Hi, we have a shot at a gesture-controlled boxing robot for the big toy brand we supply. Two kids, eight and up, each shake a controller in either hand. The left hand throws the left punch, the right hand the right, and the robots fight it out on a tabletop. The controllers are done (2.4 GHz), so you only do the robot. They want 200,000 a year and will reopen the price every spring. I need it out of our door at about $6.50.

It should look like an armoured fighter in white and black, stand under 100 mm tall and weigh under 55 g. I want three punches a second, and a punch has to land under the chin of a twin standing toe to toe. Each punch also takes the foot on that side forward by at least 3 mm, with 0.15 N available at the foot. A 0.2 N tap to the face or chin counts as a hit, and the fifth one ends the round, with a light and a beep to show it. It runs on a 3.7 V rechargeable cell, charges over USB and plays for 0.4 hours on a charge. Kids will hold it by the legs and shove the head, so count on 10 N sideways up there. The toy rules say nobody gets at the cell without a tool.

You know our shop: plastics moulding and hand assembly. Our presses take moulds with two side slides at most, and we have no paint line.

# The design

The robot has four jobs: throw either fist, advance the foot on that side, feel a hit, and survive a child. At $6.50 and 55 g, the number of motors decides most of the rest.

**One motor for two arms and two feet**

The obvious layout has a motor for each arm. The second motor adds 2.8 g, which the mass limit would bear only if it replaced some of the ballast named below. It also adds a bridge, a plug, another gear train and more assembly, and the feet would still need a drive. The price rules that out.

A boxer turns at the waist when he punches, so I drive the waist. Turning one way works the right arm and foot, turning the other way the left. The last gear is fixed to the hips, and the gearbox walks round it with the trunk. Motor, cell, board, lamp and hit contacts then all ride on the trunk, and no lead crosses a moving joint.

The motor is a coreless 7 by 16 mm type, upright in the back pack. Three spur stages of module 0.3 (9:40, 9:40 and 9:51) give 112 to 1. At 12,000 rpm the waist turns at 640 degrees a second. Behind cell, fuse and bridge I count on 0.62 mN m at stall. With 60% efficiency that makes 0.62 × 112 × 0.6 = 42 mN m at the waist. A blow is 28 degrees. Rubber buffers cushion its end, and hard stops stand at 31.

**Throwing one arm and parking the other**

Bevel gears from the waist could turn the shoulders. Counted from the left arm as drawn, going from 15 degrees at the middle to 86 in a 28-degree blow needs a ratio of 2.5, and the other arm would then swing 71 degrees backward. I want it to stay put.

So the two shoulder axes rise 20 degrees outward and meet the waist axis in one point. A cam with two ball-ended horns stands still on the waist shaft, and each ball pushes a flat paddle on its arm's shaft. The ball works 2.8 mm from the shoulder axis when the arm moves fastest, and up to 7.7 mm away when the arm rests. One arm swings from 15 to 86 degrees while the other sinks from 15 to about −2. The ball only pushes, and a torsion spring brings the arm back. A child who pulls an arm forward lifts the paddle off the ball and doesn't strain the gears.

With a rigid elbow the fist would tip up with the arm. I run the forearm on behind the elbow to a ball, and a link from there to the gearbox opens the elbow as the arm rises, by about 47 degrees in a blow. One link and one forearm serve both sides, which saves two moulds.

**Feet that only go forward**

Hinged legs would need balance, and driven wheels another motor. The legs are rigid. A post under the trunk pushes a lever in each leg, and four teeth at the lever's foot drive the heel back. A pawl locks the heel's wheel on that stroke, so the foot advances. A coil spring then draws the heel in while the wheel rolls. A blow gives 4.4 mm. The ratchet has 60 teeth on a 17 mm tyre and can lose one tooth, 0.9 mm, so the worst step is 3.5 mm.

The waist's worst moment comes 18 degrees into a blow, where the arm turns 3.1 times as fast as the waist:

- leg spring: about 8 mN m
- 0.15 N at the heel: 1.4 mN m
- arm spring: 0.9 × 3.1 = 2.8 mN m
- 0.2 N at a fist 21 mm from the shoulder: 0.2 × 21 × 3.1 = 13 mN m

That makes 25 of the 42 mN m at stall, which is enough for short pulses but not for holding.

Grip is tighter. Without ballast the robot weighs 0.48 N, and with about half of that on two tyres each carries 0.12 N. At a friction coefficient of 0.8 a tyre would pass just under 0.10 N. So a steel cube of 8 mm and 4 g sits in the back pack beside the motor and brings each tyre to about 0.13 N. The tyres are a soft rubber, from which I count on a coefficient of 1.2: 0.13 × 1.2 = 0.16 N. Moving 53 g by 4.4 mm in 130 ms takes about 0.06 N plus rolling drag, so the pulse has to be ramped.

**The head as a switch**

The helmet rocks back up to 7 degrees on two trunnions against a light spring, and bends one gold-plated bronze leaf onto another. A level tap at the middle of the visor has a lever of only 6 mm, and with 0.2 mm wire and 0.1 mm leaves it would need 0.3 to 0.4 N. Wire of 0.15 mm and leaves of 0.07 mm are about a third as stiff. The contact then closes at 0.26 N mm from the spring, 0.32 from the leaf and 0.12 from the head's weight, together 0.7 N mm, or about 0.12 N at that lever. The chin overhangs the chest so that a rising fist catches it. The neck is milky polycarbonate with the lamp inside.

**Materials and moulds**

At 200,000 a year every plastic piece of our own is moulded. The shells are ABS with 1.1 mm walls, split into halves so that most features draw straight out. Only the neck, forearm and hip frame need slides, two at most. The upper arm's slanted elbow hole is drilled instead. Without a paint line, black areas are separate pieces: visor and chest panel are pegged and glued.

Gears, levers and heel slides are acetal. The cam is PA6, so that it doesn't rub acetal on acetal. Tyres and buffers are TPE, the tyres of a soft grade with 30 Shore A. Outside shops head the steel elbow pin, whose shoulder sets the end play, stamp the contact leaves and wind the springs. Motor, cell, ballast, straight pins, screws, switch, sockets and plugs are bought. The board carries bridge and sounder; radio and charger belong there too, but aren't in the model yet.

**Holding the trunk**

The trunk hangs on two wings of the gearbox lid, each 3.8 by 1.2 mm. A 10 N shove 37 mm above them makes 370 N mm, or 15 N on each wing at 24 mm spacing. At a lever of 1.7 mm that is 29 MPa, where ABS yields at about 40. The 5 mm acetal waist shaft sees 10 × 44 = 440 N mm, about 38 MPa at its flats, where acetal yields at about 60.

**Building and opening it**

Gearbox first, then cam, hip frame, legs with their heels, and skirt. The chest goes onto the wings, the finished shoulders and head are laid in, and the back closes over them with four screws. Pack frame, motor, cell, ballast, board and cover follow; cell and ballast are glued to the frame. Links, forearms and fists come last. Two screws open the pack for cell, board and motor. The fists are glued, so an arm is replaced and not repaired.

**Against the brief**

- Height under 100 mm: met. The crest is at 90.1 mm along an axis that leans 5 degrees, so 89.8 mm.
- Mass under 55 g: estimated at 53 g with the ballast, to be weighed.
- Three punches a second: to be tested, with the ballast in the pack. The full 56 degrees from side to side takes 88 ms at top speed, out of 333 ms.
- Punch under a twin's chin: to be tested. I estimate the knuckles about 8 mm past the toes.
- Step of 3 mm: to be tested. The stroke gives 3.5 mm or more, but only if the tyre grips.
- 0.15 N at the foot: to be tested on a used table. The drive gives it at the heel, and with the ballast a soft tyre passes 0.16 N at a friction coefficient of 1.2. If dust brings that down to 0.8, only 0.10 N is left, which misses. The 2 g left under the mass limit can't make that up, so the tyre needs a compound that keeps at least 1.16 in dust. Its load with the heel out and the trunk turned is still to be calculated.
- Hit at 0.2 N: missed low on the face. Under the chin I estimate 0.05 to 0.06 N and at the middle of the visor 0.12 to 0.15 N, both to be tested, but a level tap less than about 4 mm above the trunnions needs more than 0.2 N. The trunnion holes in the helmet must become slots, so that the head can also slide back. How it slides without jamming, and what stops it and brings it forward again, has to be worked out. The robot's own punches may trip so soft a contact, which has to be tested too. Counting to five is firmware; the lamp and sounder are there.
- 3.7 V: met.
- Your 2.4 GHz controllers: not shown. Radio and aerial must first be laid out on the board.
- USB charging: to be tested. Cell and socket are there, but the charger circuit is only specified, not drawn, and needs its layout first.
- 0.4 hours: to be tested. 80 mAh allows 200 mA on average, and non-stop punching may draw more; if a round's mean current does, the cell must grow.
- 10 N on the head: to be tested. Wings and shaft stay below yield by hand calculation, but the notch at the wings' roots, a shove with the trunk turned, and neck and legs have to be calculated before release.
- Cell behind a tool: met, with two screws.
- White and black without paint, two slides at most: met.
- $6.50: not costed. Pieces, bought parts and assembly must be added up before release. One motor, moulded gears, rigid legs and shared arm pieces serve it.

Some weak spots stay open. There is no steering, so repeated blows from one side turn the robot; I have to ask you how much turning the game can bear. A fist may brush the opponent's resting fist on its way, so its path past that fist must be worked out. The link snaps onto the forearm's ball with an estimated 40 N, which the ball's thin neck can't take sideways, so the bench needs a fixture that backs the ball.

I haven't yet put the head's slots into the model that follows. They hold up its release, because without them it misses a force that you set.

design.py (build123d, millimetres) builds the pieces and their assembly, and ends with product, the parts list, where each made piece names the folder of its shop programs. Its other words: bodies: what moves as one, the first standing still; joins: how the copies of a body hold; joints: a tree, each at 0 in the pose drawn; holds_by: the pair that keeps a setting, or hand, or load; flexible: thin and springy; stops: copies that meet at the end of a range; loops: pins that close a linkage; couples: gears, screws, belts and cables; followers: pushed along until they touch; rolls: how it runs on the floor; springs: their two ends; cables: drawn only; order: each copy with the way it comes from, and how far; show: about six seconds of the product at work; along: threaded on before the wire is fixed; bends: pressed aside as the other moves; yearly: how many are made in a year; spec: the ratings, loads, sizes and flows of such a product; turn: leaves its place by turning; drives: what moves each axis; tools: tool points with their payload. Part 1 of 3:

FILE: design.py
import functools
import math

from build123d import *

# Left and right are the robot's own; paired pieces are drawn for its left (+x). Shells are drawn about the waist axis, heights from the floor.

# ---------------------------------------------------------------- general
WALL, RIB, DRAFT, SLIGHT = 1.1, 1.0, 1.0, 0.7
RUN, CLOSE_RUN, GEAR_RUN = 0.2, 0.08, 0.06  # running play on a diameter: plain, in the greased joints of waist and arms, and on the gear pins
SLIP, SNUG, GRIP, PRESS, PUSH = 0.06, 0.02, 0.2, 0.05, 0.01  # on a diameter: glued play, the play of a key or seat, the bite of a knurl or crush rib, a plain press, and a push fit
SCREW, PILOT, CLEAR, WELL, BOSS = 1.4, 1.1, 1.6, 2.9, 3.0  # thread-forming screw 1.4: its pilot, clearance hole, head well and boss
SEAT, DIMPLE = 1.2, 0.35  # plastic under a screw's head; the recess round a gate on a running face
BIG_SCREW, BIG_PILOT, BIG_CLEAR = 1.7, 1.35, 1.9  # thread-forming screw 1.7
PIN, PEG = 1.5, 1.6  # steel pins, moulded pegs
KNURL = 0.18  # a knurl's crests stand so much over its pin's diameter; pins are drawn smooth
LEAN, TWIST = 5, 21
TURN, BLOW = 31, 28  # the waist's travel each way to its hard stops, and in a blow, which ends on a buffer

# ---------------------------------------------------------------- head
HELMET = [(9.0, 70.6), (11.3, 74.6), (11.3, 84.3), (9.6, 87.0)]  # half outline at the seam: x, z
HELMET_DEPTH, HELMET_TAPER, HELMET_ROUND = 17, (0.55, 0.25), 1.5
FACE_R, CHIN_Z, CHIN_PROUD = 15, 72.6, 0.3
FACE_Y = -0.5  # the chin overhangs the chest, where an opponent's rising fist lifts it
NAPE_Y, NAPE_R, NAPE_ROUND = -2.5, 13, 3
DOME_TOP, DOME_R, CREST_TOP, CREST_R, CREST_HALF = 89.2, 14.4, 90.1, 17, (8.3, 3.6)
EAR_Z, EAR_X, EAR_R, EAR_SLOT = 79.5, 11.75, 16, (3.6, 0.7, 0.3)  # the slot: length, width, depth
VISOR = [(8.7, 72.8), (9.85, 76.2), (9.85, 83.3), (8.5, 85.7)]
VISOR_T, VISOR_PEG = 1.0, (6.5, 77.6)
HELMET_SCREW = (7.0, 82.0)
NECK_D, NECK_Z = 8.4, (66.4, 75.2)
NECK_FEET, FOOT_Y, FOOT_WIDE = ((64.2, 65.4), (65.9, 67.0)), (3.1, 5.8), 3.6  # its front and rear foot lie in pockets of the trunk
NOD_Z, NOD, TRUNNION_D, SADDLE_X = 73.5, 7, 2.0, 5.0  # the head's axis and its travel
NECK_HOLE, NECK_TAB, TAB_SECTION = 9.6, 6.5, (4, 1.8)  # the head's stops
MAST_T, LEAF_SCREW, LEAF_TOP, PUSH_Z = 0.9, (2.8, 76.7), 86.3, 85.2
LEAF_T, LEAF_WIDE, PIP = 0.07, 2.0, (0.5, 0.2, 85.4)  # the contact's pip: top, height, place
LEAF_ROUND, LEAF_ROOT = 0.3, 3.0  # the leaf's corners, and the sweep in which its blade leaves the foot
HEAD_SPRING_AT, HEAD_SPRING_SEAT = (-2.8, 80.0), -6.5
HEAD_SPRING = dict(wire=0.15, outer=2.4, active_coils=10, free_length=6.7)
LAMP_Z = 68.0

# ---------------------------------------------------------------- trunk; a facet is three of its corners, on the left half
HEM, WAIST_EDGE, ARMPIT, DELTOID, YOKE = (13.4, 0, 50.3), (16.7, 0, 57.6), (16.7, 0, 66.6), (15.0, 0, 68.4), (0, 0, 68.4)
BREAST = [((6, -10.3, 64), (15.9, -5.2, 66.2), (15.9, -5.2, 62.4)),  # main face
          ((0, -10.6, 55), (5, -10.6, 55), (0, -10.6, 60)),  # under the breastbone
          ((6, -10.3, 64), (15.9, -5.2, 66.2), (8.5, -2, 68)),  # collar bone
          ((5.6, -10.5, 53.2), (11.6, -7.4, 55.7), (5.8, -8, 50.2)),  # lower ribs
          (HEM, WAIST_EDGE, (15.7, -5.3, 62.4)),  # flank
          (WAIST_EDGE, ARMPIT, (15.9, -5.2, 64)),
          (ARMPIT, DELTOID, (15.9, -5.2, 66.6)),
          (DELTOID, YOKE, (0, -5, 68.2))]
STERNUM = [((0, -12, 64.1), (4.3, -12, 64.1), (0, -12.9, 57.9)), ((0, -12.1, 52.3), (4.3, -12.1, 52.3), (0, -12.9, 57.9)),
           ((0, -12.1, 52.3), (4.3, -12.1, 52.3), (0, -10.9, 49.2)), ((0, -10.9, 49.2), (4, -10.9, 49.2), (0, -10.1, 48.5)),
           ((0, -10.1, 48.6), (4, -10.1, 48.6), (0, -5, 48.5)), ((0, -12, 64.1), (4.3, -12, 64.1), (0, -2.4, 68.2)),
           ((4.3, -12, 64.1), (5.9, -12.9, 57.9), (7.4, -9.6, 58)), ((4.3, -12.1, 52.3), (5.9, -12.9, 57.9), (7.4, -9.6, 58))]
STERNUM_BACK, STERNUM_WALL = -7.6, 1.5  # where it ends below the hem
PANEL = [(2.8, 53.0), (4.1, 57.9), (2.95, 62.2)]
PANEL_SUNK, PANEL_T, PANEL_PEGS = 0.55, 0.95, (55.2, 60.0)
TOWER_FOOT, TOWER_TOP = ((9.7, 0, 66.2), (16.2, 0, 66.2)), ((10.8, 0, 72.2), (13.9, 0, 72.2))
TOWER_FRONT = [(TOWER_FOOT[0], TOWER_TOP[0], (9.9, -5, 66.2)), (TOWER_FOOT[1], TOWER_TOP[1], (15.9, -5, 66.2)), (*TOWER_TOP, (12, -2, 72.1)),
               ((10, -5.2, 66.2), (15, -5.2, 66.2), (12, -3.9, 70.7)), ((10, -3.9, 70.7), (15, -3.9, 70.7), (12, -1.5, 72.2))]
TOWER_REAR = [(TOWER_FOOT[0], TOWER_TOP[0], (9.8, 5, 66.2)), (TOWER_FOOT[1], TOWER_TOP[1], (16.1, 5, 66.2)), (*TOWER_TOP, (12, 3, 72.1)),
              ((10, 6.4, 66.2), (15, 6.4, 66.2), (12, 5.2, 70.7)), ((10, 5.2, 70.7), (15, 5.2, 70.7), (12, 3, 72.2))]
BLADES = [(HEM, WAIST_EDGE, (14.6, 6, 57.6)), (WAIST_EDGE, ARMPIT, (15.4, 6, 62)), (ARMPIT, DELTOID, (15.4, 6, 66.6)), (DELTOID, YOKE, (0, 5, 68.2)),
          ((0, 7.5, 55), (9, 7.5, 55), (0, 7.5, 65)), ((11, 7.5, 55), (11, 7.5, 65), (15.4, 5.6, 60))]
SPINE_HALF, SPINE_TOP, BACK_HEM = 11.4, 67.8, 51.3
TRUNK_SCREWS, TRUNK_SEAT, TOWER_FILL = [(12.6, 69.5), (12.5, 55.4)], 5.2, 67.45  # above and below each shoulder

# ---------------------------------------------------------------- back pack
PACK_HALF, PACK_TOP_HALF, PACK_Z = 15.3, 14.3, (38.6, 75.2)
PACK_Y, PACK_BACK, PACK_CHAMFER = 13.7, 31.9, 1.8
FITTING = [(10.2, 71.2), (14.3, 71.2), (14.3, 73.2), (13.7, 75.2), (10.2, 75.2)]
FITTING_SEAM = [(10.2, 74.4), (13.2, 74.4), (13.2, 73.3), (13.9, 73.3), (13.9, 71.2)]
FITTING_T, FITTING_PEG = 1.6, (11.7, 72.9)
FRAME_SCREW, COVER_SCREW = (9.2, 64.5), (10.8, 60.0)
CELL, CELL_Z = (22, 11, 4.5), 41.0  # lithium polymer 451120 with its protection board
BALLAST, BALLAST_AT = 8, (-4.4, 59.1)  # a steel cube beside the motor, which presses the tyres down: its side, and its middle's x and z
BOARD_Y, BOARD_T, BOARD_Z, BOARD_HALF, BOARD_ENDS, BOARD_HOLE = 26.2, 0.8, 60.0, 12.8, (-18.5, 13.2), 2.5
BOARD_NOTCH, BOARD_STEP, BOARD_ROUND = (7.6, 6.1), 9.2, 0.8  # the plugs' room: from the middle sideways, above and below, and in height
SWITCH_AT, SOCKET_AT, SOUNDER_AT, CHARGE_LAMP_AT = (-7.8, 49.4), (10.2, 68.1), (-10.1, 54.6), (4.2, 43.0)  # x, z on the board
SWITCH, SWITCH_KNOB, SWITCH_THROW, SWITCH_PITCH = (8.5, 3.7, 3.6), (1.5, 2.0), 2.0, 2.5  # SS-12D00
CHARGE_SOCKET, USB_MOUTH, USB_TONGUE = (2.5, 7.5, 5.0), (1.85, 6.9, 5.4, 3.5), (0.6, 5.0)  # upright USB Micro-B; its mouth: height, two widths, depth
SOUNDER = (5, 5, 2)  # MLT-5020
BRIDGE, BRIDGE_AT = (2, 2, 0.75), (4.2, 60.6)  # DRV8837, under the motor's socket
MOTOR_PLUG_X, NECK_PLUG_X, CELL_PLUG_X = 4.2, -3.0, 9.3
SH_MOUTH, SH_DEEP, SH_HIGH, SH_NOSE, SH_GRIP, LEAD = 8.45, 4.25, 2.9, 3.0, 2.0, 0.5  # JST SH, pitch 1; leads of 30 AWG

# ---------------------------------------------------------------- gearbox: 40/9 x 40/9 x 51/9 = 112 to 1
MODULE, PINION_TEETH, WHEEL_TEETH, WAIST_TEETH, SHIFT, BACKLASH = 0.3, 9, 40, 51, 0.3, 0.05
SECTOR_TEETH, GEAR_PIN, GEAR_PIN_LONG, GEAR_PIN_Z = 10, 0.8, 7.5, 46.6
STAGE, LAST_STAGE = MODULE * (PINION_TEETH + WHEEL_TEETH) / 2, MODULE * (PINION_TEETH + WAIST_TEETH) / 2
BEARINGS = (90, 104, 27)  # direction from each axis to the next, from the waist to the motor
FLOOR_Z, LID_Z = 46.1, 53.5
PINION_LONG, WHEEL_WIDE, WHEEL_WEB, GEAR_Z = 2.9, 1.2, (1.8, 4.8), (47.55, 49.0)
MOTOR_PINION_Z, PINION_LEAD = (50.3, 54.0), 0.5  # it finds its mesh before the motor meets the crush ribs
CASE = [(-4.6, -6.5), (4.6, -6.5), (8.05, -3.7), (8.05, 1.2), (8.9, 3), (8.9, 9), (9.3, 11), (9.3, 21.7), (7.1, 23.9), (-5.4, 23.9), (-9.6, 19.7), (-9.6, 12.5),
        (-8.9, 9), (-8.9, 3), (-8.05, 1.2), (-8.05, -3.7)]
CASE_WALL = 1.3  # at its foot
WAIST, FENCE = [(4.6, -6.5), (11.3, -2.4), (11.3, 1.2), (7.5, 6.9)], [(4.2, -5.3), (10.65, -1.35)]
CASE_SCREWS = [(-3.7, -3.9), (3.7, -3.9), (7.0, 13.4)]
WING_X, WING_Y, WING_Z, WING_ROOT = (8.3, 12.6), (-2.2, 1.6), (52.5, 53.7), 10.3  # the lid's wings
WING_RIB = (1.2, 1.9)  # two ribs run from wing to wing through the shaft's boss, under the cam: thickness, height
JAW_X, JAW_Z = 11.35, (51.5, 56.6)  # the trunk's jaws, which take the wings
SHAFT_D, SHAFT_FLATS, SHAFT_Z, COLLAR_D = 5.0, 3.8, (43.0, 59.9), 6.0
BUFFER_AT, BUFFER_D, BUFFER_HIGH, BUFFER_PEG_D = (4.9, 0.1), 3.6, 3.0, 1.8  # the sector's flanks meet these rubber sleeves 5 degrees before the hard stops
MOTOR_D, MOTOR_LONG, MOTOR_SHAFT, MOTOR_SEAT, HOLDER_TOP = 7, 16, 0.8, 2.0, 58.2  # coreless motor 716
CAM_Z, CAM_HUB_D, CAM_TAPER = (56.9, 60.9), 7.0, 8
CAM_R, CAM_AHEAD, CAM_BALL_Z, CAM_BALL_D, CAM_NECK_D = 8.8, 18, 62.2, 2.4, 2.0  # each horn ends in a ball, so many degrees ahead of its shoulder
LUG, LUG_D, LUG_END = (7.6, 3.5), 2.4, 39.8  # the posts that push the thrust levers
STOP_TOP, STOP_T = 45.8, 1.6  # the waist's stops take these posts at their roots

# ---------------------------------------------------------------- arms; along the shoulder's axis from the end of its stub
SHOULDER, CANT, STUB_R, STUB_LONG = (20.1, 0, 63.3), 20, 4.75, 8
JOURNAL_D, KEY_D, KEY_FLATS, KEY_END, HUB_SEAT = 3.4, 3.2, 2.5, 1.6, 2.5
BUSH_D, BUSH_ENDS, BARREL_D, FLANGE, BUSH_TAB = 7.2, (-9.3, 0.1), 5.3, (-7.3, -6.3), (2.0, 4.4)  # the tab: width, reach
SADDLE, STUB_SEAT, END_PLAY = (-6.25, -5.2), -3.2, 0.1  # the bush's two seats in the trunk
PADDLE = [(-3, -9.4), (4.6, -9.4), (7.7, -12.8), (7.7, -14.1), (6, -13.4), (3, -12), (0, -11.3), (-3, -11.3)]  # radius, place
PADDLE_T, PADDLE_TIP, WEB_CORE_R = 1.5, (6, 0.9), 1.3  # the tip: where it starts to thin, so as to pass the neck, and to what
SPRING_PEG_R, SPRING_PEG_AT, SPRING_PEG_END, SPRING_PEG_D, SPRING_POST_R, LOBE_R = 4.1, 45, -8.1, 1.2, 5.6, 0.9  # the lever's peg and the bush's post
COIL_R, COIL_WIRE, COIL_PITCH, COIL_TURNS, COIL_LEG, COIL_PRELOAD, COIL_START = 3.0, 0.25, 0.3, 5, 4.8, 60, -7.55
DOG_R, DOG_HALF, DOG_END, DOG_OVER = (2.7, 3.65), 32, -1.6, 1  # the hub's stop: radii, half angle, end, and its free swing past the drive's
HUB = [(4.4, 0.2), (4.4, 1.4), (3.6, 3.0), (3.0, 3.6)]  # radius, place
ARM_HALF, ARM_T, HANG = 2.3, 2.4, 36
ELBOW, ELBOW_SKEW, ELBOW_REST = (10.8, 0, -0.8), 38, 126
ELBOW_BOSS, ELBOW_BOSS_D, ELBOW_BORE, ELBOW_BEVEL = (1.25, 5.55), 4.4, 1.9, (0.7, 1.0)
ELBOW_HEAD, ELBOW_PIN_D = (2.8, 0.7), 1.52
TAIL = [(0, 2.9), (5, 2.9), (9.5, 1.0), (15, -2.6), (20.5, -4.9), (23.3, -7.4)]  # the forearm's middle line behind the elbow
TAIL_SECTION, TAIL_BALL, BALL_D, BALL_NECK = (3.0, 3.2), (24.5, 0, -11), 3.4, (0.9, 10)  # the neck is a cone: its diameter at the ball's middle, and its half angle
WRIST_AT, WRIST_ANGLE, WRIST_LONG, WRIST_SECTION = 3.0, 28, 7.5, (4.2, 2.2)
KNUCKLES, FIST_ROLL = (-11, -1.8, -0.2), -32.5
FINGERS, FIST_DEPTH, FINGER_PITCH = (-4.6, 3.3, 5.25), 8.2, 2.6  # palm side, back, half width
FIST_TAPER, KNUCKLE_BEVEL, FINGER_BEVEL, FINGER_GAP = 7, 0.4, 1.6, 0.45
HAND_BACK = (6.2, 2.8, 0.3, 3.6, 2.3)  # its height, where its slope ends, its middle, half widths at foot and top
CUFF_LIP, GUARD_GROOVE = (0.45, 0.15), (1.5, 0.4, 0.3)  # the lip behind the fingers: height, overhang; the guard's two grooves: place, width, depth
THUMB, THUMB_Z = [(-5.6, -2.5), (-3.5, -2.0), (-0.8, -4.0), (-1.6, -6.0), (-4.3, -6.0), (-5.6, -4.7)], (1.8, 2.4, 6.4)
FIST_POCKETS = [[(-2.6, -0.8), (-1.6, -0.4), (1.8, 1.8), (1.8, 3.2), (-2.6, 3.2)]]
LINK_BALL, LINK_BALL_D = (9.6, 0, 49.8), 3.0
LINK_GAP, LINK_FLATS = 0.95, 1.5  # the ball passes between its two posts only when it lies on its flats
LINK = [(2.2, -0.75), (11.6, -1.1), (13.6, -0.3), (17.8, 5.1), (22.4, 8.1), (21, 11), (13.5, 9.3), (10.0, 8.2), (7.8, 0.85), (2.2, 0.75)]
LINK_T, LINK_EYE_D, LINK_EYE_Z = 1.6, 5.0, 10
LINK_MOUTH = BALL_D - 0.15  # the eye's two lips, which spring over the forearm's ball

# ---------------------------------------------------------------- hips
SKIRT_TOP, SKIRT_CREASE = 45.85, 38.2
SKIRT_SIDE = ((10.8, 0, SKIRT_TOP), (13.2, 0, SKIRT_CREASE), (12.3, 0, 34.6))
SKIRT_FRONT = [((3.3, -10.6, SKIRT_CREASE), (11.5, -8.3, SKIRT_CREASE), (3.3, -8.3, SKIRT_TOP)), ((3.3, -10.6, SKIRT_CREASE), (11.5, -8.3, SKIRT_CREASE), (3.3, -8.6, 32.4)),
               ((11.5, -8.3, SKIRT_CREASE), (12.9, -5.6, SKIRT_CREASE), (10.4, -4.6, SKIRT_TOP)), ((11.5, -8.3, SKIRT_CREASE), (12.9, -5.6, SKIRT_CREASE), (11.2, -7.1, 34.6)),
               (*SKIRT_SIDE[:2], (12.9, -5.6, SKIRT_CREASE)), (*SKIRT_SIDE[1:], (12.9, -5.6, SKIRT_CREASE))]
SKIRT_REAR = [((3.3, 10.8, SKIRT_CREASE), (10.8, 9.0, SKIRT_CREASE), (3.3, 10.4, SKIRT_TOP)), ((3.3, 10.8, SKIRT_CREASE), (10.8, 9.0, SKIRT_CREASE), (3.3, 9.7, 32.4)),
              ((10.8, 9.0, SKIRT_CREASE), (12.9, 7.0, SKIRT_CREASE), (10.4, 7.2, SKIRT_TOP)),
              (*SKIRT_SIDE[:2], (12.9, 7.0, SKIRT_CREASE)), (*SKIRT_SIDE[1:], (12.9, 7.0, SKIRT_CREASE))]
SKIRT_HEM = ((3.4, 0, 32.4), (12.3, 0, 34.8), (3.4, 5, 32.4))
TASSET, TASSET_Y = [(11.3, SKIRT_TOP), (13.9, 37.8), (12.9, 33.3)], (-5.4, 6.6)  # the side plates: x, z
TASSET_BADGES = [(0.35, [(-2.6, 44.6), (-2.2, 39.8), (0, 38.2), (3.6, 38.2), (3.8, 44.6)]),
                 (0.6, [(-1.2, 44.4), (-0.9, 40.6), (0.6, 39.4), (2.4, 39.4), (2.6, 44.4)])]  # two steps: height, outline
CODPIECE = [((0, -14.2, SKIRT_CREASE), (3.1, -14.2, SKIRT_CREASE), (0, -11.1, 47)), ((0, -14.2, SKIRT_CREASE), (3.1, -14.2, SKIRT_CREASE), (0, -10.55, 31.9)),
            ((3.1, -14.2, SKIRT_CREASE), (3.1, -11.1, 47), (4, -10.4, SKIRT_CREASE)), ((3.1, -14.2, SKIRT_CREASE), (2.8, -10.55, 31.9), (4, -10.4, SKIRT_CREASE)),
            ((0, -11.1, 47), (3, -11.1, 47), (0, -7.9, 47.05)), ((0, -10.55, 31.9), (3, -10.55, 31.9), (0, -8, 31.3))]
CODPIECE_BACK, BUCKLE = -8.2, (2.3, 44.4, -11.0)  # the notch at its top: half width, foot, depth
SEAT_PLATE = [((0, 12, SKIRT_CREASE), (3.1, 12, SKIRT_CREASE), (0, 11.2, SKIRT_TOP)), ((0, 12, SKIRT_CREASE), (3.1, 12, SKIRT_CREASE), (0, 11, 31)),
              ((3.2, 12, 38), (3.2, 12, 44), (3.8, 9, 38)), ((0, 11, 31), (3, 11, 31), (0, 8, 30.9))]
SEAT_BACK, SKIRT_SCREW_Z, SKIRT_RIBS = 8.3, 33.6, ((-4.1, 4.1), (0,))
HIP_FLOOR, HIP_Y, HIP_TOWER_D = (36.3, 38.1), (-5.2, 7.4), 7.4
THIGH = [(36.3, -4.2, 7.1, 2.75), (29.5, -1.8, 6.7, 2.6)]  # z, front, back, half width
THIGH_BEVEL, LEVER_WAY, HIP_HALF = (0.7, 1.4), 1.3, 11.0
CHEEK = [(-0.4, 29.5), (0.4, 24.8), (3.6, 20.8), (5.6, 20.8), (6.55, 21.8), (6.7, 29.5)]

# ---------------------------------------------------------------- legs; their seam leans with them
SEAM_X, SPREAD = 11.9, 7.5
SHIN = [(3.0, -9.5, 7.6, 6.4), (7.5, -11.2, 8.3, 7.3), (13, -11.4, 8.4, 7.2), (18.5, -10.4, 7.8, 6.5), (24, -9.8, 7.0, 5.7), (29, -9.2, 6.4, 5.0), (34, -7.4, 6.0, 4.5)]  # z, front, back, half width
SHIN_FULL = (2.2, 3.0)  # before and behind y = 0; 2 is an ellipse
SHIN_PROFILE = [(-15, 3.9), (10, 3.9), (10, 29.3), (-0.5, 29.3), (-6, 32.3), (-15, 32.3)]
SHIELD = [(11, -12.5, 3.2, -10.2, 4.4), (18.5, -11.0, 3.2, -8.6, 4.3), (24, -10.4, 3.1, -6.2, 5.05), (28.8, -10.0, 3.0, -3.6, 5.25)]  # z, front, half width there, its edge: y and half width
KNEE_CAP, SHIELD_CROWN = (32.6, -8.5, 2.6, -3.6, 4.9), 0.7
SHIN_LINES = [[(-2.2, 22.2), (-6.0, 18.6), (-8.6, 16.4)], [(-1.0, 21.2), (-5.4, 17.1), (-8.8, 14.3)], [(1.0, 20.8), (-2.9, 15.9), (-5.8, 11.4)], [(2.3, 20.6), (-1.4, 15.0), (-4.4, 10.6)]]
LINE_WIDE, LINE_DEEP = 0.5, 0.2
FOOT_X, SOLE_Z, TOE_BEVEL = 11.6, (0.4, 6.0), 0.5
SOLE_PROFILE = [(-25.1, SOLE_Z[0]), (-10.1, SOLE_Z[0]), (-7.2, SOLE_Z[1]), (-21.8, SOLE_Z[1])]
SOLE = [(0, FOOT_X, [(5.2, -26), (9.0, -18), (9.9, -7)]), (6.6, FOOT_X, [(4.4, -25), (7.9, -18), (9.0, -7)])]  # z, middle, three points of the flank
INSTEP_PROFILE = [(-21.1, 4.5), (-3, 4.5), (-3, 7.6), (-11.8, 13.2), (-13.4, 13.2), (-21.3, 7.8)]
INSTEP_ROOM = [(-20, 4.2), (-9.3, 4.2), (-8.6, 5.6), (-5.8, 5.6), (-5.8, 8.0), (-12.1, 12.1), (-13.1, 12.1), (-20.2, 7.2)]
INSTEP = [(4, 11.1, [(3.4, -22), (7.3, -13), (8.2, -2)]), (13.6, 10.4, [(1.5, -22), (4.1, -13), (7.1, -2)])]
SOLE_SLITS, SLIT_Z, SLIT_SLANT = (-15.2, -11.4), (1.2, 4.3), 0.9
KNEE_DISC, ANKLE_DISC = (2.3, 26.0, 4.4, 5.6, 6.8), (3.4, 9.9, 5.5, 8.4, 9.9)  # y, z, radius, rim and crown from the seam
DISC_SLOT = (5.0, 0.6, 0.35, 15)  # length, width, depth, slant
TOE_SCREW = (-18.2, 3.3)
CALF_SCREW, SHIN_PEG, KNEE_RIBS = (4.9, 19.0), (-8.6, 20.0), (22.9, 28.0)  # the ribs are notched for the thigh's cheeks
KNEE_PINS, KNEE_PIN_X, PIN_LONG = [(0.2, 26.0), (2.9, 22.9)], (3.7, 13.7), 8
ROLLER_Y, ROLLER_D, ROLLER_LONG = -13.4, 4.0, 3.4
LEVER_X, LEVER_T, LEVER_HEAD_Z, LEVER_HEAD_R, LEVER_HUB_D = 8.0, 2.2, 41.5, 1.5, 3.6
RACK_MODULE, LEVER_TEETH, LEVER_AHEAD, LEVER_NECK = 0.5, 68, 9, (13.5, 1.2)  # the lever's foot is a sector of four teeth
LEG_SPRING_Z, LEG_SPRING_Y = 15.6, (0.0, 6.6)
LEG_SPRING = dict(wire=0.25, outer=3.0, active_coils=9, free_length=12)
TONGUE_X, TONGUE_Z, TONGUE_TIP, GUIDES = (9.3, 13.2), (6.0, 11.0), -12.0, ((-6.8, -5.7), (6.8, 8.0))

# ---------------------------------------------------------------- heels; y and z from the wheel's axis
AXLE_Y, TYRE_D, RIM_D, TYRE_X = 20.3, 17, 14, (16.2, 19.3)
RIM_FLANGE, STRETCH, AXLE_D, CARRIER_X = 0.7, 0.025, 3.2, (12.1, 13.2)
RATCHET_TEETH, RATCHET_R, RATCHET_X = 60, (5.2, 5.5), (13.4, 15.4)
PAWL_PIVOT, PAWL_PIN_D, PAWL_HUB_R, PAWL_BITE = (-0.8, 7.65), 1.4, 1.6, 130  # the tip's place round the wheel
PAWL_SPRING_Z, PAWL_SPRING_Y, PAWL_PEG = 4.7, (-7.2, -4.6), (1.1, 0.7)
PAWL_SPRING = dict(wire=0.1, outer=1.5, active_coils=7, free_length=3.3)
COVER = [(11.0, CARRIER_X[0]), (10.85, 19.6), (9.5, 21.0)]  # radius, x
COVER_FOOT, COVER_EDGE, COVER_HUB_R = -4.9, -1.0, 3.5
FIN = [((20, -9, -4.2), (20, -3.5, -7.3), (28.6, 2.4, -7.1)), ((20, -3.5, -7.3), (20, 7.6, -7.3), (28.6, 2.4, -7.1)), ((20, 7.6, -7.3), (20, 7.6, -3), (29, 7, -6)),
       ((20, 2, 0.6), (20, 7.6, -1.6), (29, 4.6, -3.8)), ((20, 2, 0.6), (20, -2.5, -1.6), (29, 4.6, -3.8)), ((20, -9, -4.2), (20, -2, -2.4), (29, 3, -4.8)), ((29, 4.6, -3.8), (29.2, 6.8, -5.7), (28.6, 2.4, -7.1))]


# ---------------------------------------------------------------- features that the pieces share
SPOT = {"X": lambda u, v, w: Vector(w, u, v), "Y": lambda u, v, w: Vector(u, w, v), "Z": lambda u, v, w: Vector(u, v, w)}
SUBTRACT, INTERSECT, SIDES = Mode.SUBTRACT, Mode.INTERSECT, (1, -1)


def sin(a):
    return math.sin(math.radians(a))


def cos(a):
    return math.cos(math.radians(a))


def tan(a):
    return math.tan(math.radians(a))


def polar(r, a, about=(0, 0)):
    return about[0] + r * cos(a), about[1] + r * sin(a)


def both(half):
    """A symmetric outline from its left half."""
    return [*half, *[(-u, v) for u, v in half[::-1]]]


def inset(outline, by):
    """A polygon with its sides moved inward."""
    sides = list(zip(outline, outline[1:] + outline[:1]))
    hand = math.copysign(1, sum(a[0] * b[1] - b[0] * a[1] for a, b in sides))
    normals = [Vector(a[1] - b[1], b[0] - a[0]).normalized() * hand for a, b in sides]
    mitres = [(m + n) / (1 + m.dot(n)) for m, n in zip(normals[-1:] + normals, normals)]
    return [(u + by * m.X, v + by * m.Y) for (u, v), m in zip(outline, mitres)]


def between(lower, upper):
    """The flat-faced solid between two polygons with parallel sides."""
    flanks = [[lower[k - 1], lower[k], upper[k], upper[k - 1]] for k in range(len(lower))]
    return Solid(Shell([Face(Wire.make_polygon(corners)) for corners in (lower, upper, *flanks)]))


def prism(axis, outline, start, end, draft=0.0):
    """An outline drawn along an axis; with draft it narrows toward its end."""
    far = inset(outline, abs(end - start) * tan(draft))
    return between([SPOT[axis](*p, start) for p in outline], [SPOT[axis](*p, end) for p in far])


def block(axis, us, vs, start, end, draft=0.0):
    return prism(axis, [(us[0], vs[0]), (us[1], vs[0]), (us[1], vs[1]), (us[0], vs[1])], start, end, draft)


def around(middle, size):
    return middle - size / 2, middle + size / 2


def rod(axis, at, d, start, end, draft=0.0):
    """A boss, peg or hole of diameter d at its start; with draft it narrows toward its end."""
    plane, long = Plane(SPOT[axis](*at, start), z_dir=SPOT[axis](0, 0, end - start)), abs(end - start)
    return Solid.make_cone(d / 2, d / 2 - long * tan(draft), long, plane) if draft else Solid.make_cylinder(d / 2, long, plane)


def ball(at, d):
    return Solid.make_sphere(d / 2).moved(Location(at, (17, 23, 0)))


def turned(profile):
    """A profile of (radius, z) revolved about z."""
    with BuildPart() as part:
        with BuildSketch(Plane.XZ):
            with BuildLine():
                Polyline(profile, close=True)
            make_face()
        revolve(axis=Axis.Z)
    return part.part.solid()


def peg(axis, at, d, start, end, lead=0.25):
    """A peg with a lead-in at its end."""
    long = abs(end - start)
    return Plane(SPOT[axis](*at, start), z_dir=SPOT[axis](0, 0, end - start)) * turned([(0, 0), (d / 2, 0), (d / 2, long - lead), (d / 2 - lead, long), (0, long)])


def bore(axis, at, d, mouth, floor, lead=0.2):
    """A hole with a lead-in at its mouth."""
    long = abs(floor - mouth)
    return Plane(SPOT[axis](*at, mouth), z_dir=SPOT[axis](0, 0, floor - mouth)) * turned([(0, -0.01), (d / 2 + lead + 0.01, -0.01), (d / 2, lead), (d / 2, long), (0, long)])


def flatted(d, flats, start, end):
    """A shaft's end, or its socket, with two flats, along z."""
    return (rod("Z", (0, 0), d, start, end) & block("Z", (-d, d), around(0, flats), start, end)).solid()


def sector(radii, angles, start, end):
    """Part of a ring about z."""
    with BuildSketch(Plane.XY.offset(start)) as outline:
        with BuildLine():
            arcs = [CenterArc((0, 0), r, angles[0], angles[1] - angles[0]) for r in radii]
            for tip in (0, 1):
                Line(arcs[0] @ tip, arcs[1] @ tip)
        make_face()
    return Solid.extrude(outline.sketch.face(), (0, 0, end - start))


def faceted(facets, inside, stock, wall=0.0, paired=True):
    """What is left of the stock behind the facets (and their mirror images); with a wall, the room inside."""
    for facet in facets:
        a, b, c = map(Vector, facet)
        normal = (b - a).cross(c - a).normalized()
        normal *= math.copysign(1, normal.dot(a - Vector(inside)))
        for side in SIDES if paired and abs(normal.X) > 1e-6 else (1,):
            origin = a - normal * wall
            stock = stock.split(Plane((side * origin.X, origin.Y, origin.Z), z_dir=(side * normal.X, normal.Y, normal.Z)), Keep.BOTTOM).solid()
    return stock


def mirrored(part, plane=Plane.YZ):
    """The other hand of a piece."""
    with BuildPart() as other:
        add(part.mirror(plane))
    return other.part


def solve(miss, low, high):
    """Where miss changes its sign between low and high."""
    rising = miss(high) > 0
    for _ in range(40):
        middle = (low + high) / 2
        low, high = (low, middle) if (miss(middle) > 0) == rising else (middle, high)
    return middle


def gear_outline(teeth, shift, drawn=None, module=MODULE, neck=(0, 1.5)):
    """Involute teeth of 20 degrees, the first along x; drawn: only so many, as a sector that narrows to a neck."""
    pitch = module * teeth / 2
    base, tip, root = pitch * cos(20), pitch + module * (0.95 + shift), pitch - module * (1.25 - shift)
    involute = lambda r: math.degrees(math.sqrt((r / base) ** 2 - 1) - math.acos(base / r))
    half = lambda r: math.degrees((module * (math.pi / 2 + 2 * shift * tan(20)) - BACKLASH / 2) / (2 * pitch)) + involute(pitch) - involute(r)
    foot, step = max(base, root), 360 / teeth
    places = [step * (k - (drawn - 1) / 2) for k in range(drawn)] if drawn else [step * k for k in range(teeth)]
    with BuildSketch() as outline:
        with BuildLine():
            for at in places:
                for side in SIDES:
                    ThreePointArc([polar(r, at + side * half(r)) for r in (foot, (foot + tip) / 2, tip)])
                    if foot > root:
                        Line(polar(root, at + side * half(foot)), polar(foot, at + side * half(foot)))
                Line(polar(tip, at - half(tip)), polar(tip, at + half(tip)))
                if not drawn or at != places[-1]:
                    Line(polar(root, at + half(foot)), polar(root, at + step - half(foot)))
            if drawn:
                Polyline(polar(root, places[-1] + half(foot)), neck, (neck[0], -neck[1]), polar(root, places[0] - half(foot)))
        make_face()
    return outline.sketch


# ---------------------------------------------------------------- frames, and where the mechanism stands
HIPS = Rot(LEAN, 0, 0)
TRUNK = HIPS * Rot(0, 0, TWIST)
AT_SHOULDER = Location(SHOULDER, (0, 90 - CANT, 0))  # z outward along the axis, x down the arm
AT_ELBOW = Location(ELBOW, (0, ELBOW_SKEW, 0))
AT_WRIST = Location((0, 0, WRIST_AT), (0, WRIST_ANGLE, 0))
AT_FIST = AT_WRIST * Location(KNUCKLES, (FIST_ROLL, 0, 0)) * Plane((0, 0, 0), x_dir=(0, 0, 1), z_dir=(1, 0, 0)).location  # z back from the knuckles, x to the hand's back
GEAR_AXES = [polar(LAST_STAGE, BEARINGS[0])]
GEAR_AXES.append(polar(STAGE, BEARINGS[1], GEAR_AXES[0]))
MOTOR_AXIS = polar(STAGE, BEARINGS[2], GEAR_AXES[1])


def point(place, *at):
    return (place * Pos(*at)).position


def way(place, *along):
    return point(place, *along) - place.position


def other_side(place):
    """The mirror image of a place, for a piece that is mirrored in its own xz plane."""
    flip = lambda v: Vector(-v.X, v.Y, v.Z)
    return Plane(flip(place.position), x_dir=flip(way(place, 1, 0, 0)), z_dir=flip(way(place, 0, 0, 1))).location


def upper_arm_place(swing):
    return AT_SHOULDER * Rot(0, 0, -HANG - swing)


def forearm_place(swing, bend):
    return upper_arm_place(swing) * AT_ELBOW * Rot(0, 0, ELBOW_REST + bend)


def link_span(swing, bend):
    return point(forearm_place(swing, bend), *TAIL_BALL) - Vector(LINK_BALL)


LINK_LONG = link_span(0, 0).length
LINK_EYE = (math.sqrt(LINK_LONG ** 2 - LINK_EYE_Z ** 2), LINK_EYE_Z)


def elbow_bend(swing):
    """How far the guide link opens the elbow."""
    return solve(lambda bend: link_span(swing, bend).length - LINK_LONG, 0.7 * swing - 15, 0.7 * swing + 15)


def link_place(swing):
    span = link_span(swing, elbow_bend(swing))
    rise = math.degrees(math.asin(span.Z / LINK_LONG) - math.asin(LINK_EYE_Z / LINK_LONG))
    return Pos(LINK_BALL) * Rot(0, 0, math.degrees(math.atan2(span.Y, span.X))) * Rot(0, -rise, 0)


def cam_ball(twist):
    """Where the trunk has the cam's ball, when it turns that shoulder forward."""
    return Vector(*polar(CAM_R, twist - CAM_AHEAD), CAM_BALL_Z)


def paddle_angle(twist):
    """Round the shoulder's axis, from straight up to the rear: the paddle follows the ball."""
    down, rear, _ = point(AT_SHOULDER.inverse(), *cam_ball(twist))
    return math.degrees(math.atan2(rear, -down))


def arm_swing(twist):
    return paddle_angle(twist) - PADDLE_REST


def paddle_spot(twist):
    """Where the lever has the cam's ball: it runs in and out on a shallow arc, and is nearest the axis 10 degrees before the end of the blow."""
    return point((AT_SHOULDER * Rot(0, 0, 180 - paddle_angle(twist))).inverse(), *cam_ball(twist))


PADDLE_REST = paddle_angle(-TWIST)
APEX = Vector(0, 0, SHOULDER[2] - SHOULDER[0] * tan(CANT))  # here the shoulders' axes meet the waist's


def on_hips(y, z):
    """A place of the legs' side view, in the hips' frame."""
    return tuple(point(HIPS.inverse(), 0, y, z))[1:]


LUG_R = LUG_D / 2 - (FLOOR_Z - LEVER_HEAD_Z) * tan(DRAFT / 2)
LEVER_HEAD = tuple(point(HIPS, 0, LUG[1] - LUG_R - LEVER_HEAD_R, LEVER_HEAD_Z) - Vector(0, *KNEE_PINS[0]))[1:]


def lever_place(swing):
    return Location((LEVER_X, *KNEE_PINS[0]), (swing, 0, 0))


def lever_swing(twist):
    """How far the waist's post pushes the thrust lever."""
    post = point(Rot(0, 0, -twist), *LUG, 0).Y - LUG_R - LEVER_HEAD_R
    return solve(lambda swing: point(HIPS.inverse() * lever_place(swing), 0, *LEVER_HEAD).Y - post, -1, 30)


def heel_travel(swing):
    return math.radians(swing) * RACK_MODULE * LEVER_TEETH / 2


def leg_spring_length(swing):
    return LEG_SPRING_Y[1] - point(lever_place(swing), 0, LEG_SPRING_Y[0] - KNEE_PINS[0][0], LEG_SPRING_Z - KNEE_PINS[0][1]).Y


PUNCH, KICK = arm_swing(TWIST), lever_swing(TWIST)
FULL_KICK = lever_swing(TURN)
STROKE = (arm_swing(-TURN) - 0.3, arm_swing(TURN) + DOG_OVER)  # between the shoulder's stops


# ---------------------------------------------------------------- head
@functools.cache
def helmet_body(side, wall=0.0):
    """The front (-1) or back (1) half of the helmet as a solid; with a wall, the room inside."""
    seam = inset(both(HELMET), wall)
    far = [(x - math.copysign(HELMET_TAPER[0], x), z + math.copysign(HELMET_TAPER[1], EAR_Z - z)) for x, z in seam]
    low, high = HELMET[0][1], HELMET[-1][1]
    with BuildPart() as body:
        for outline, y in ((seam, -side * wall), (far, side * HELMET_DEPTH)):
            with BuildSketch(Plane.XZ.offset(-y)) as section:
                with BuildLine():
                    Polyline(outline, close=True)
                make_face()
                fillet(section.vertices(), max(HELMET_ROUND - wall, 0.4))
        loft(ruled=True)
        if side < 0:
            r = FACE_R - wall * (1 + VISOR_T / WALL)
            chin = [(r, low - 1)] if wall else [(r - 1.5, low - 1), (r + CHIN_PROUD, low + 0.8), (r + CHIN_PROUD, CHIN_Z - 0.3), (r, CHIN_Z)]
            add(Pos(0, FACE_Y) * Rot(0, 0, 90) * turned([(0, low - 1), *chin, (r, high + 1), (0, high + 1)]), mode=INTERSECT)
        else:
            with BuildPart(mode=INTERSECT):
                with Locations((0, NAPE_Y, (low + high) / 2)):
                    nape = Cylinder(NAPE_R - wall, high - low + 1 - 2 * wall, rotation=(0, 0, -90))
                fillet(nape.edges().filter_by(GeomType.CIRCLE), NAPE_ROUND - wall)
        crown = block("Z", (-12, 12), sorted((-side * wall, side * 12)), high - 0.6 - wall, CREST_TOP + 1)
        add(ball((0, 0, DOME_TOP - DOME_R), 2 * (DOME_R - wall)) & crown & rod("Z", (0, 0), 17.2 - wall, low, CREST_TOP + 1))
        if not wall:
            crest = block("Y", around(0, 2 * CREST_HALF[0]), (high - 0.7, CREST_TOP + 1), 0, side * CREST_HALF[1], 3)
            add(ball((0, 0, CREST_TOP - CREST_R), 2 * CREST_R) & crest)
            for hand in SIDES:
                ear = rod("X", (0, EAR_Z), 8.4, hand * (EAR_X - 1.1), hand * (EAR_X + 1), 12) & block("Y", (-14, 14), (low, high), 0, side * 6)
                add(ball((hand * (EAR_X - EAR_R), 0, EAR_Z), 2 * EAR_R) & ear)
    return body.part


def face_shell(outer, inner, outline):
    """A curved plate on the helmet's face."""
    ring = Pos(0, FACE_Y) * Rot(0, 0, 90) * turned([(inner, 60), (outer, 60), (outer, 95), (inner, 95)])
    return (ring & prism("Y", outline, 0, -HELMET_DEPTH - 2)).solid()


def ear_slot(hand, more=0.0):
    long, wide, deep = EAR_SLOT
    return block("X", around(0, wide + more), around(EAR_Z, long + more), hand * (EAR_X - deep - more), hand * (EAR_X + 1))


def helmet_half(side):
    deep = side * HELMET_DEPTH
    with BuildPart() as room:
        add(helmet_body(side, WALL))
        for hand in SIDES:
            add(block("Y", sorted((hand * SADDLE_X, hand * (SADDLE_X + RIB))), (68, NOD_Z + 2), 0, deep, -DRAFT / 2), mode=SUBTRACT)
            add(block("Y", around(hand * (TAB_SECTION[0] / 2 + 0.9), RIB), (68, NOD_Z + 0.5), side * NECK_HOLE / 2, deep, -DRAFT / 2), mode=SUBTRACT)  # stiffens the floor under the stop
            add(rod("Y", (hand * HELMET_SCREW[0], HELMET_SCREW[1]), BOSS if side < 0 else WELL + 1.8, 0, deep, -DRAFT / 2), mode=SUBTRACT)
        if side < 0:
            add(rod("Y", HEAD_SPRING_AT, BOSS, HEAD_SPRING_SEAT, deep, -DRAFT), mode=SUBTRACT)
            add(block("Y", around(0, RIB), (PUSH_Z - 0.4, CREST_TOP), -MAST_T / 2 - LEAF_T, deep, -DRAFT / 2), mode=SUBTRACT)  # bends the front leaf
    with BuildPart() as helmet:
        add(helmet_body(side))
        add(room.part, mode=SUBTRACT)
        add(rod("Z", (0, 0), NECK_HOLE, HELMET[0][1] - 1, NOD_Z - 1), mode=SUBTRACT)
        add(rod("X", (0, NOD_Z), TRUNNION_D + RUN, -SADDLE_X - 2, SADDLE_X + 2), mode=SUBTRACT)
        for hand in SIDES:
            add(ear_slot(hand), mode=SUBTRACT)
            at = (hand * HELMET_SCREW[0], HELMET_SCREW[1])
            if side < 0:
                add(bore("Y", at, PILOT, 0, -4.6), mode=SUBTRACT)
                add(rod("Y", (hand * VISOR_PEG[0], VISOR_PEG[1]), PEG + SLIP, deep / 2, deep), mode=SUBTRACT)
            else:
                add(rod("Y", at, CLEAR, -1, 2), mode=SUBTRACT)
                add(rod("Y", at, WELL, SEAT, deep, -DRAFT / 2), mode=SUBTRACT)
        if side < 0:
            add(face_shell(FACE_R + 1, FACE_R - VISOR_T, inset(both(VISOR), -SLIP)), mode=SUBTRACT)
            add(peg("Y", HEAD_SPRING_AT, 1.7, HEAD_SPRING_SEAT, HEAD_SPRING_SEAT + 1.4))
    return helmet.part


def make_helmet_front():
    return helmet_half(-1)


def make_helmet_back():
    return helmet_half(1)


def make_visor():
    with BuildPart() as visor:
        add(face_shell(FACE_R + 0.05, FACE_R - VISOR_T + 0.02, both(VISOR)))
        root = FACE_Y - math.sqrt((FACE_R - VISOR_T / 2) ** 2 - VISOR_PEG[0] ** 2)
        for hand in SIDES:
            add(peg("Y", (hand * VISOR_PEG[0], VISOR_PEG[1]), PEG, root, root + 2.8))
    return visor.part


def neck_bore():
    """The lamp's seat, and beside it the way for the contacts' leads."""
    return rod("Z", (0, 0), 3.8 + SLIP, NECK_Z[0], LAMP_Z + 1) + rod("Z", (0, 0), 3.3, LAMP_Z, NECK_Z[1], DRAFT / 1.5) + block("Z", around(0, 1.5), (0, 3.0), *NECK_Z, DRAFT / 2)


def make_neck():
    """A milky tube for the lamp; it carries the head's trunnions, its stops, spring and contacts."""
    floor = HELMET[0][1] + WALL + HELMET_TAPER[1] * (NECK_TAB + WALL) / (HELMET_DEPTH + WALL)
    lifted = NOD_Z + point(Rot(-NOD, 0, 0), 0, -NECK_TAB - 0.2, floor - NOD_Z).Z
    (x, z), (wide, high) = LEAF_SCREW, TAB_SECTION
    with BuildPart() as neck:
        add(rod("Z", (0, 0), NECK_D, *NECK_Z))
        add(rod("Z", (0, 0), NECK_D, NECK_FEET[0][0], NECK_Z[0]) & block("Y", around(0, FOOT_WIDE), (60, 70), -FOOT_Y[0], -FOOT_Y[1]))
        for side in SIDES:
            add(block("Y", around(0, FOOT_WIDE), NECK_FEET[side > 0], side * FOOT_Y[0], side * FOOT_Y[1]))
        add(block("Y", around(0, wide), (floor, floor + high), 3, NECK_TAB))
        add(block("Y", around(0, wide), (lifted, lifted + high), -3, -NECK_TAB))
        for hand in SIDES:
            add(rod("X", (0, NOD_Z), 3.2, hand * 3, hand * (SADDLE_X - RUN)))
            add(peg("X", (0, NOD_Z), TRUNNION_D, hand * 3, hand * (SADDLE_X + RIB + 0.4)))
            span = sorted((hand * (x - 1.45), hand * (x + 1.45)))
            add(block("Y", span, (NECK_Z[1] - 0.6, z + 1.5), -hand * MAST_T / 2, hand * 2.9))
            add(rod("Y", (hand * x, z), PILOT, -4, 4), mode=SUBTRACT)
        add(block("Y", around(-x, 2.9), (z + 1.5, HEAD_SPRING_AT[1] + 1.5), -MAST_T / 2, MAST_T / 2))
        add(peg("Y", HEAD_SPRING_AT, 1.7, 0, -MAST_T / 2 - 1.4))
        add(neck_bore(), mode=SUBTRACT)
    return neck.part


BLADE_ROOT = (LEAF_WIDE / 2, LEAF_SCREW[1] + 1.5)
LEAF = [(-LEAF_WIDE / 2, NECK_Z[1]), (4.3, NECK_Z[1]), (4.3, LEAF_SCREW[1]), (5.8, LEAF_SCREW[1]), (5.8, BLADE_ROOT[1]),
        BLADE_ROOT, (LEAF_WIDE / 2, LEAF_TOP), (-LEAF_WIDE / 2, LEAF_TOP)]
LEAF_CORNERS = [(u - LEAF_SCREW[0], v - LEAF_SCREW[1], LEAF_ROOT if (u, v) == BLADE_ROOT else LEAF_ROUND) for u, v in LEAF]  # from the screw, with their radii
PIP_AT = (-LEAF_SCREW[0], PIP[2] - LEAF_SCREW[1])


def make_contact_leaf():
    """A foot with a solder tag, and a blade with an embossed pip, gold on nickel. The screw is its origin."""
    top, high, _ = PIP
    with BuildPart() as leaf:
        with BuildSketch() as outline:
            with BuildLine():
                Polyline([(u, v) for u, v, _ in LEAF_CORNERS], close=True)
            make_face()
            for u, v, radius in LEAF_CORNERS:
                fillet(outline.vertices().sort_by_distance((u, v, 0))[0], radius)
            Circle(CLEAR / 2, mode=SUBTRACT)
        extrude(amount=LEAF_T)
        add(rod("Z", PIP_AT, top + 2 * high, 0, -high, 45))
        add(rod("Z", PIP_AT, top + 2 * high, LEAF_T, LEAF_T - high, 45), mode=SUBTRACT)
    return leaf.part


def coil_spring(sizes, fitted):
    with BuildPart() as spring:
        with BuildSketch():
            Circle(sizes["outer"] / 2)
            Circle(sizes["outer"] / 2 - sizes["wire"], mode=SUBTRACT)
        extrude(amount=fitted)
    return spring.part


HEAD_SPRING_FITTED = -HEAD_SPRING_SEAT - MAST_T / 2


def make_head_spring():
    return coil_spring(HEAD_SPRING, HEAD_SPRING_FITTED)


# ---------------------------------------------------------------- trunk
def at_shoulders(solid):
    """A feature drawn in the shoulder's frame, at both shoulders."""
    return [AT_SHOULDER * solid, (AT_SHOULDER * solid).mirror(Plane.YZ)]


@functools.cache
def trunk_body(side, wall=0.0):
    """The chest (-1) or the back (1) as a solid; with a wall, the room inside, which is open below."""
    depth, under = sorted((-side * bool(wall), side * 20)), 2 * bool(wall)
    stock = lambda low, ys=depth, xs=(-24, 24): block("Z", xs, ys, low, 80)
    stub = turned([(0, -STUB_LONG - under), (STUB_R - wall, -STUB_LONG - under), (STUB_R - wall, -0.15 - wall), (0, -wall)])
    with BuildPart() as body:
        if side < 0:
            add(faceted(BREAST, (0, -3, 60), stock(HEM[2] - under), wall))
            plate = wall * STERNUM_WALL / WALL
            add(faceted(STERNUM, (0, -8, 58), stock(40, (-20, STERNUM_BACK + under)), plate))
            add(faceted(STERNUM + BREAST[-1:], (0, -8, 58), stock(56, (-20, -1)), plate))
        else:
            add(faceted(BLADES, (0, 3, 60), stock(BACK_HEM - under), wall))
            add(block("Y", around(0, 2 * (SPINE_HALF - wall)), (BACK_HEM - under - 0.3, SPINE_TOP - wall), 3, PACK_Y - wall, DRAFT) & stock(BACK_HEM - under))
        tower = faceted(TOWER_FRONT if side < 0 else TOWER_REAR, (12.5, side, 69), stock(TOWER_FOOT[0][2] - (2.5 if wall else 0.1), depth, (0, 15.9 - wall if wall else 24)), wall, paired=False)
        tower = tower & block("Z", (0, 24), (-4.3 + wall, 4.3 - wall), 60, 80) if wall else tower
        add([tower.solid(), tower.solid().mirror(Plane.YZ)])
        add([(one & stock(40)).solid() for one in at_shoulders(stub)])
    return body.part


def trunk_screws():
    return [(hand * x, z) for x, z in TRUNK_SCREWS for hand in SIDES]

def trunk_half(side):
    """What chest and back share: the shell, the seats of the shoulder bushes and the neck, and the jaws that hold the gearbox by its wings."""
    deep, (low, high), (tab, reach) = side * 16, NECK_FEET[side > 0], BUSH_TAB
    foot = lambda end, draft: block("Y", around(0, FOOT_WIDE + SLIP), (low - SLIP / 2, high + SLIP / 2), side * FOOT_Y[0], end, draft)
    with BuildPart() as room:
        add(trunk_body(side, WALL))
        add(at_shoulders(block("Y", (-5.5, 6), SADDLE, 0, deep, -DRAFT / 2)), mode=SUBTRACT)
        add(at_shoulders(block("Y", (-5.5, 6), (STUB_SEAT, 1), 0, deep, -DRAFT / 2)), mode=SUBTRACT)
        add(at_shoulders(block("Y", around(0, tab + 2 * WALL), (FLANGE[0] - RIB * (side < 0), SADDLE[0] + 0.3), side * (reach - WALL), deep, -DRAFT / 2)), mode=SUBTRACT)  # takes the bush's tab
        add(block("Y", around(0, FOOT_WIDE + 2 * RIB), (low - RIB, 70), side * (NECK_D / 2 - 0.3), deep, -DRAFT / 2) - foot(deep, DRAFT / 2), mode=SUBTRACT)
        for hand in SIDES:
            add(block("Y", sorted((hand * JAW_X, hand * 17)), JAW_Z, 0, deep, -DRAFT / 2), mode=SUBTRACT)
            add(rod("Y", (hand * TRUNK_SCREWS[1][0], TRUNK_SCREWS[1][1]), BOSS + 0.4, 0, deep, -DRAFT / 2), mode=SUBTRACT)
            add(block("Y", around(hand * TRUNK_SCREWS[0][0], 6), (TOWER_FILL, 75), 0, deep, -DRAFT / 2), mode=SUBTRACT)
            if side > 0:
                add(rod("Y", (hand * TRUNK_SCREWS[1][0], TRUNK_SCREWS[1][1]), WELL + 2 * RIB, WING_Y[1] + 0.3, deep, -DRAFT / 2), mode=SUBTRACT)
                add(block("Y", sorted((hand * (FRAME_SCREW[0] - BOSS / 2), hand * 13)), (FRAME_SCREW[1] - BOSS / 2, 69), PACK_Y - 5.5, PACK_Y, -DRAFT), mode=SUBTRACT)
    with BuildPart() as shell:
        add(trunk_body(side))
        add(room.part, mode=SUBTRACT)
        add(block("Y", around(0, 2 * (WING_X[1] + SNUG)), (WING_Z[0] - SNUG, WING_Z[1] + SNUG), -side, WING_Y[side > 0] + side * SNUG), mode=SUBTRACT)
        add(at_shoulders(rod("Z", (0, 0), BUSH_D + SNUG + 0.04, FLANGE[0] - WALL, 1, DRAFT / 2)), mode=SUBTRACT)
        add(at_shoulders(rod("Z", (0, 0), 2 * (DOG_R[1] + RUN), DOG_END - 0.3, 1)), mode=SUBTRACT)  # clears the arm's dog
        add(at_shoulders(block("Y", around(0, tab + SNUG), (FLANGE[0] - (SLIP if side < 0 else 0.3), SADDLE[0]), 0, side * (reach + SLIP))), mode=SUBTRACT)
        add(rod("Z", (0, 0), NECK_D + SLIP, low - WALL - 0.2, 70), mode=SUBTRACT)
        add(foot(side * (FOOT_Y[1] + SLIP), 0), mode=SUBTRACT)
    return shell.part


def sternum_y(z):
    (_, y0, z0), _, (_, y1, z1) = STERNUM[z < STERNUM[0][2][2]]
    return y0 + (y1 - y0) * (z - z0) / (z1 - z0)


def panel_plate(outline, outside, inside):
    """A plate that follows the crease of the breastbone, between two depths under its face."""
    heights = (PANEL[0][1] - 1, PANEL[1][1], PANEL[2][1] + 1)
    side_view = [(sternum_y(z) + outside, z) for z in heights] + [(sternum_y(z) + inside, z) for z in heights[::-1]]
    return (prism("X", side_view, -6, 6) & prism("Y", outline, -20, 0)).solid()


def make_chest():
    with BuildPart() as chest:
        add(trunk_half(-1))
        add(panel_plate(inset(both(PANEL), -SLIP), -1, PANEL_SUNK), mode=SUBTRACT)
        for z in PANEL_PEGS:
            add(rod("Y", (0, z), PEG + SLIP, -14, -10), mode=SUBTRACT)
        for at in trunk_screws():
            add(bore("Y", at, PILOT, 0, -3.3), mode=SUBTRACT)
    return chest.part


GEARBOX_WINDOW = [(-9.8, 45.8), (9.6, 45.8), (9.6, HOLDER_TOP + 0.3), (-1.4, HOLDER_TOP + 0.3), (-1.4, LID_Z + 2.6), (-9.8, LID_Z + 2.6)]
LEAD_SLOT, LEAD_Z = ((-1.3, 1.3), (HOLDER_TOP, 64.8)), 64.1  # open to the window, through which the neck's plug passes


def make_back():
    with BuildPart() as back:
        add(trunk_half(1))
        add(prism("Y", GEARBOX_WINDOW, PACK_Y - WALL - 0.4, PACK_Y + 1), mode=SUBTRACT)
        add(block("Y", *LEAD_SLOT, PACK_Y - WALL - 0.4, PACK_Y + 1), mode=SUBTRACT)
        for at in trunk_screws():
            add(rod("Y", at, CLEAR, 0, TRUNK_SEAT, DRAFT / 2), mode=SUBTRACT)
            add(rod("Y", at, WELL, TRUNK_SEAT, PACK_Y + 1, -DRAFT / 2), mode=SUBTRACT)
        for hand in SIDES:
            add(bore("Y", (hand * FRAME_SCREW[0], FRAME_SCREW[1]), PILOT, PACK_Y, PACK_Y - 4.6), mode=SUBTRACT)
    return back.part


def make_chest_panel():
    with BuildPart() as panel:
        add(panel_plate(both(PANEL), PANEL_SUNK - 0.02 - PANEL_T, PANEL_SUNK - 0.02))
        for z in PANEL_PEGS:
            add(peg("Y", (0, z), PEG, sternum_y(z), sternum_y(z) + 2.4))
    return panel.part


# ---------------------------------------------------------------- back pack
PACK = both([(PACK_HALF, PACK_Z[0]), (PACK_HALF, 66), (PACK_TOP_HALF, 73.2), (PACK_TOP_HALF - 0.6, PACK_Z[1])])
PLATE_Y = PACK_Y + WALL
BOARD_RESTS = [(-9.4, 71.4), (11.8, 63.8), (-12, 48.5), (11.6, 54)]


def make_pack_frame():
    """The dark plate between trunk and pack, with the cell's tray and the board's posts."""
    tray = (around(0, CELL[0] + 0.8), (CELL_Z, CELL_Z + CELL[2] + 0.4))
    with BuildPart() as frame:
        add(prism("Y", PACK, PLATE_Y, PACK_Y, 20))
        with BuildPart(mode=SUBTRACT):  # the line round its front
            add(prism("Y", inset(PACK, 0.9), PACK_Y - 1, PACK_Y + 0.2))
            add(prism("Y", inset(PACK, 1.3), PACK_Y - 1, PACK_Y + 0.2), mode=SUBTRACT)
            add(block("Y", (-20, 20), (64, 80), PACK_Y - 1, PACK_Y + 1), mode=SUBTRACT)
        add(block("Y", around(0, CELL[0] + 3.4), (CELL_Z - SEAT, CELL_Z), PLATE_Y, PLATE_Y + CELL[1], DRAFT / 2))
        for hand in SIDES:
            add(block("Y", sorted((hand * tray[0][1], hand * (CELL[0] + 3.4) / 2)), (CELL_Z - 0.5, tray[1][1]), PLATE_Y, PLATE_Y + 5, DRAFT / 2))
            add(block("Y", around(hand * (PACK_HALF - WALL - SLIP - SEAT / 2), SEAT), (CELL_Z + 5, COVER_SCREW[1] - 3), PLATE_Y, PLATE_Y + RIB, 3))  # the cover's lip
            at = (hand * COVER_SCREW[0], COVER_SCREW[1])
            add(rod("Y", at, BOARD_HOLE + WALL, BOARD_Y, PLATE_Y, -DRAFT / 2))
            add(peg("Y", at, BOARD_HOLE + PRESS, BOARD_Y, BOARD_Y + BOARD_T - 0.1, 0.2))  # the board is pressed onto these two spigots
            add(rod("Y", at, PILOT, BOARD_Y + BOARD_T, BOARD_Y - 4.4), mode=SUBTRACT)
            add(rod("Y", (hand * FRAME_SCREW[0], FRAME_SCREW[1]), CLEAR, PACK_Y - 1, PLATE_Y + 1), mode=SUBTRACT)
            add(rod("Y", (hand * FITTING_PEG[0], FITTING_PEG[1]), PEG + SLIP, PACK_Y - 1, PLATE_Y + 1), mode=SUBTRACT)
        for at in BOARD_RESTS:
            add(rod("Y", at, 1.6, BOARD_Y, PLATE_Y, -DRAFT))
        add(prism("Y", GEARBOX_WINDOW, PACK_Y - 1, PLATE_Y + 0.01), mode=SUBTRACT)
        add(block("Y", *LEAD_SLOT, PACK_Y - 1, PLATE_Y + 1), mode=SUBTRACT)
    return frame.part
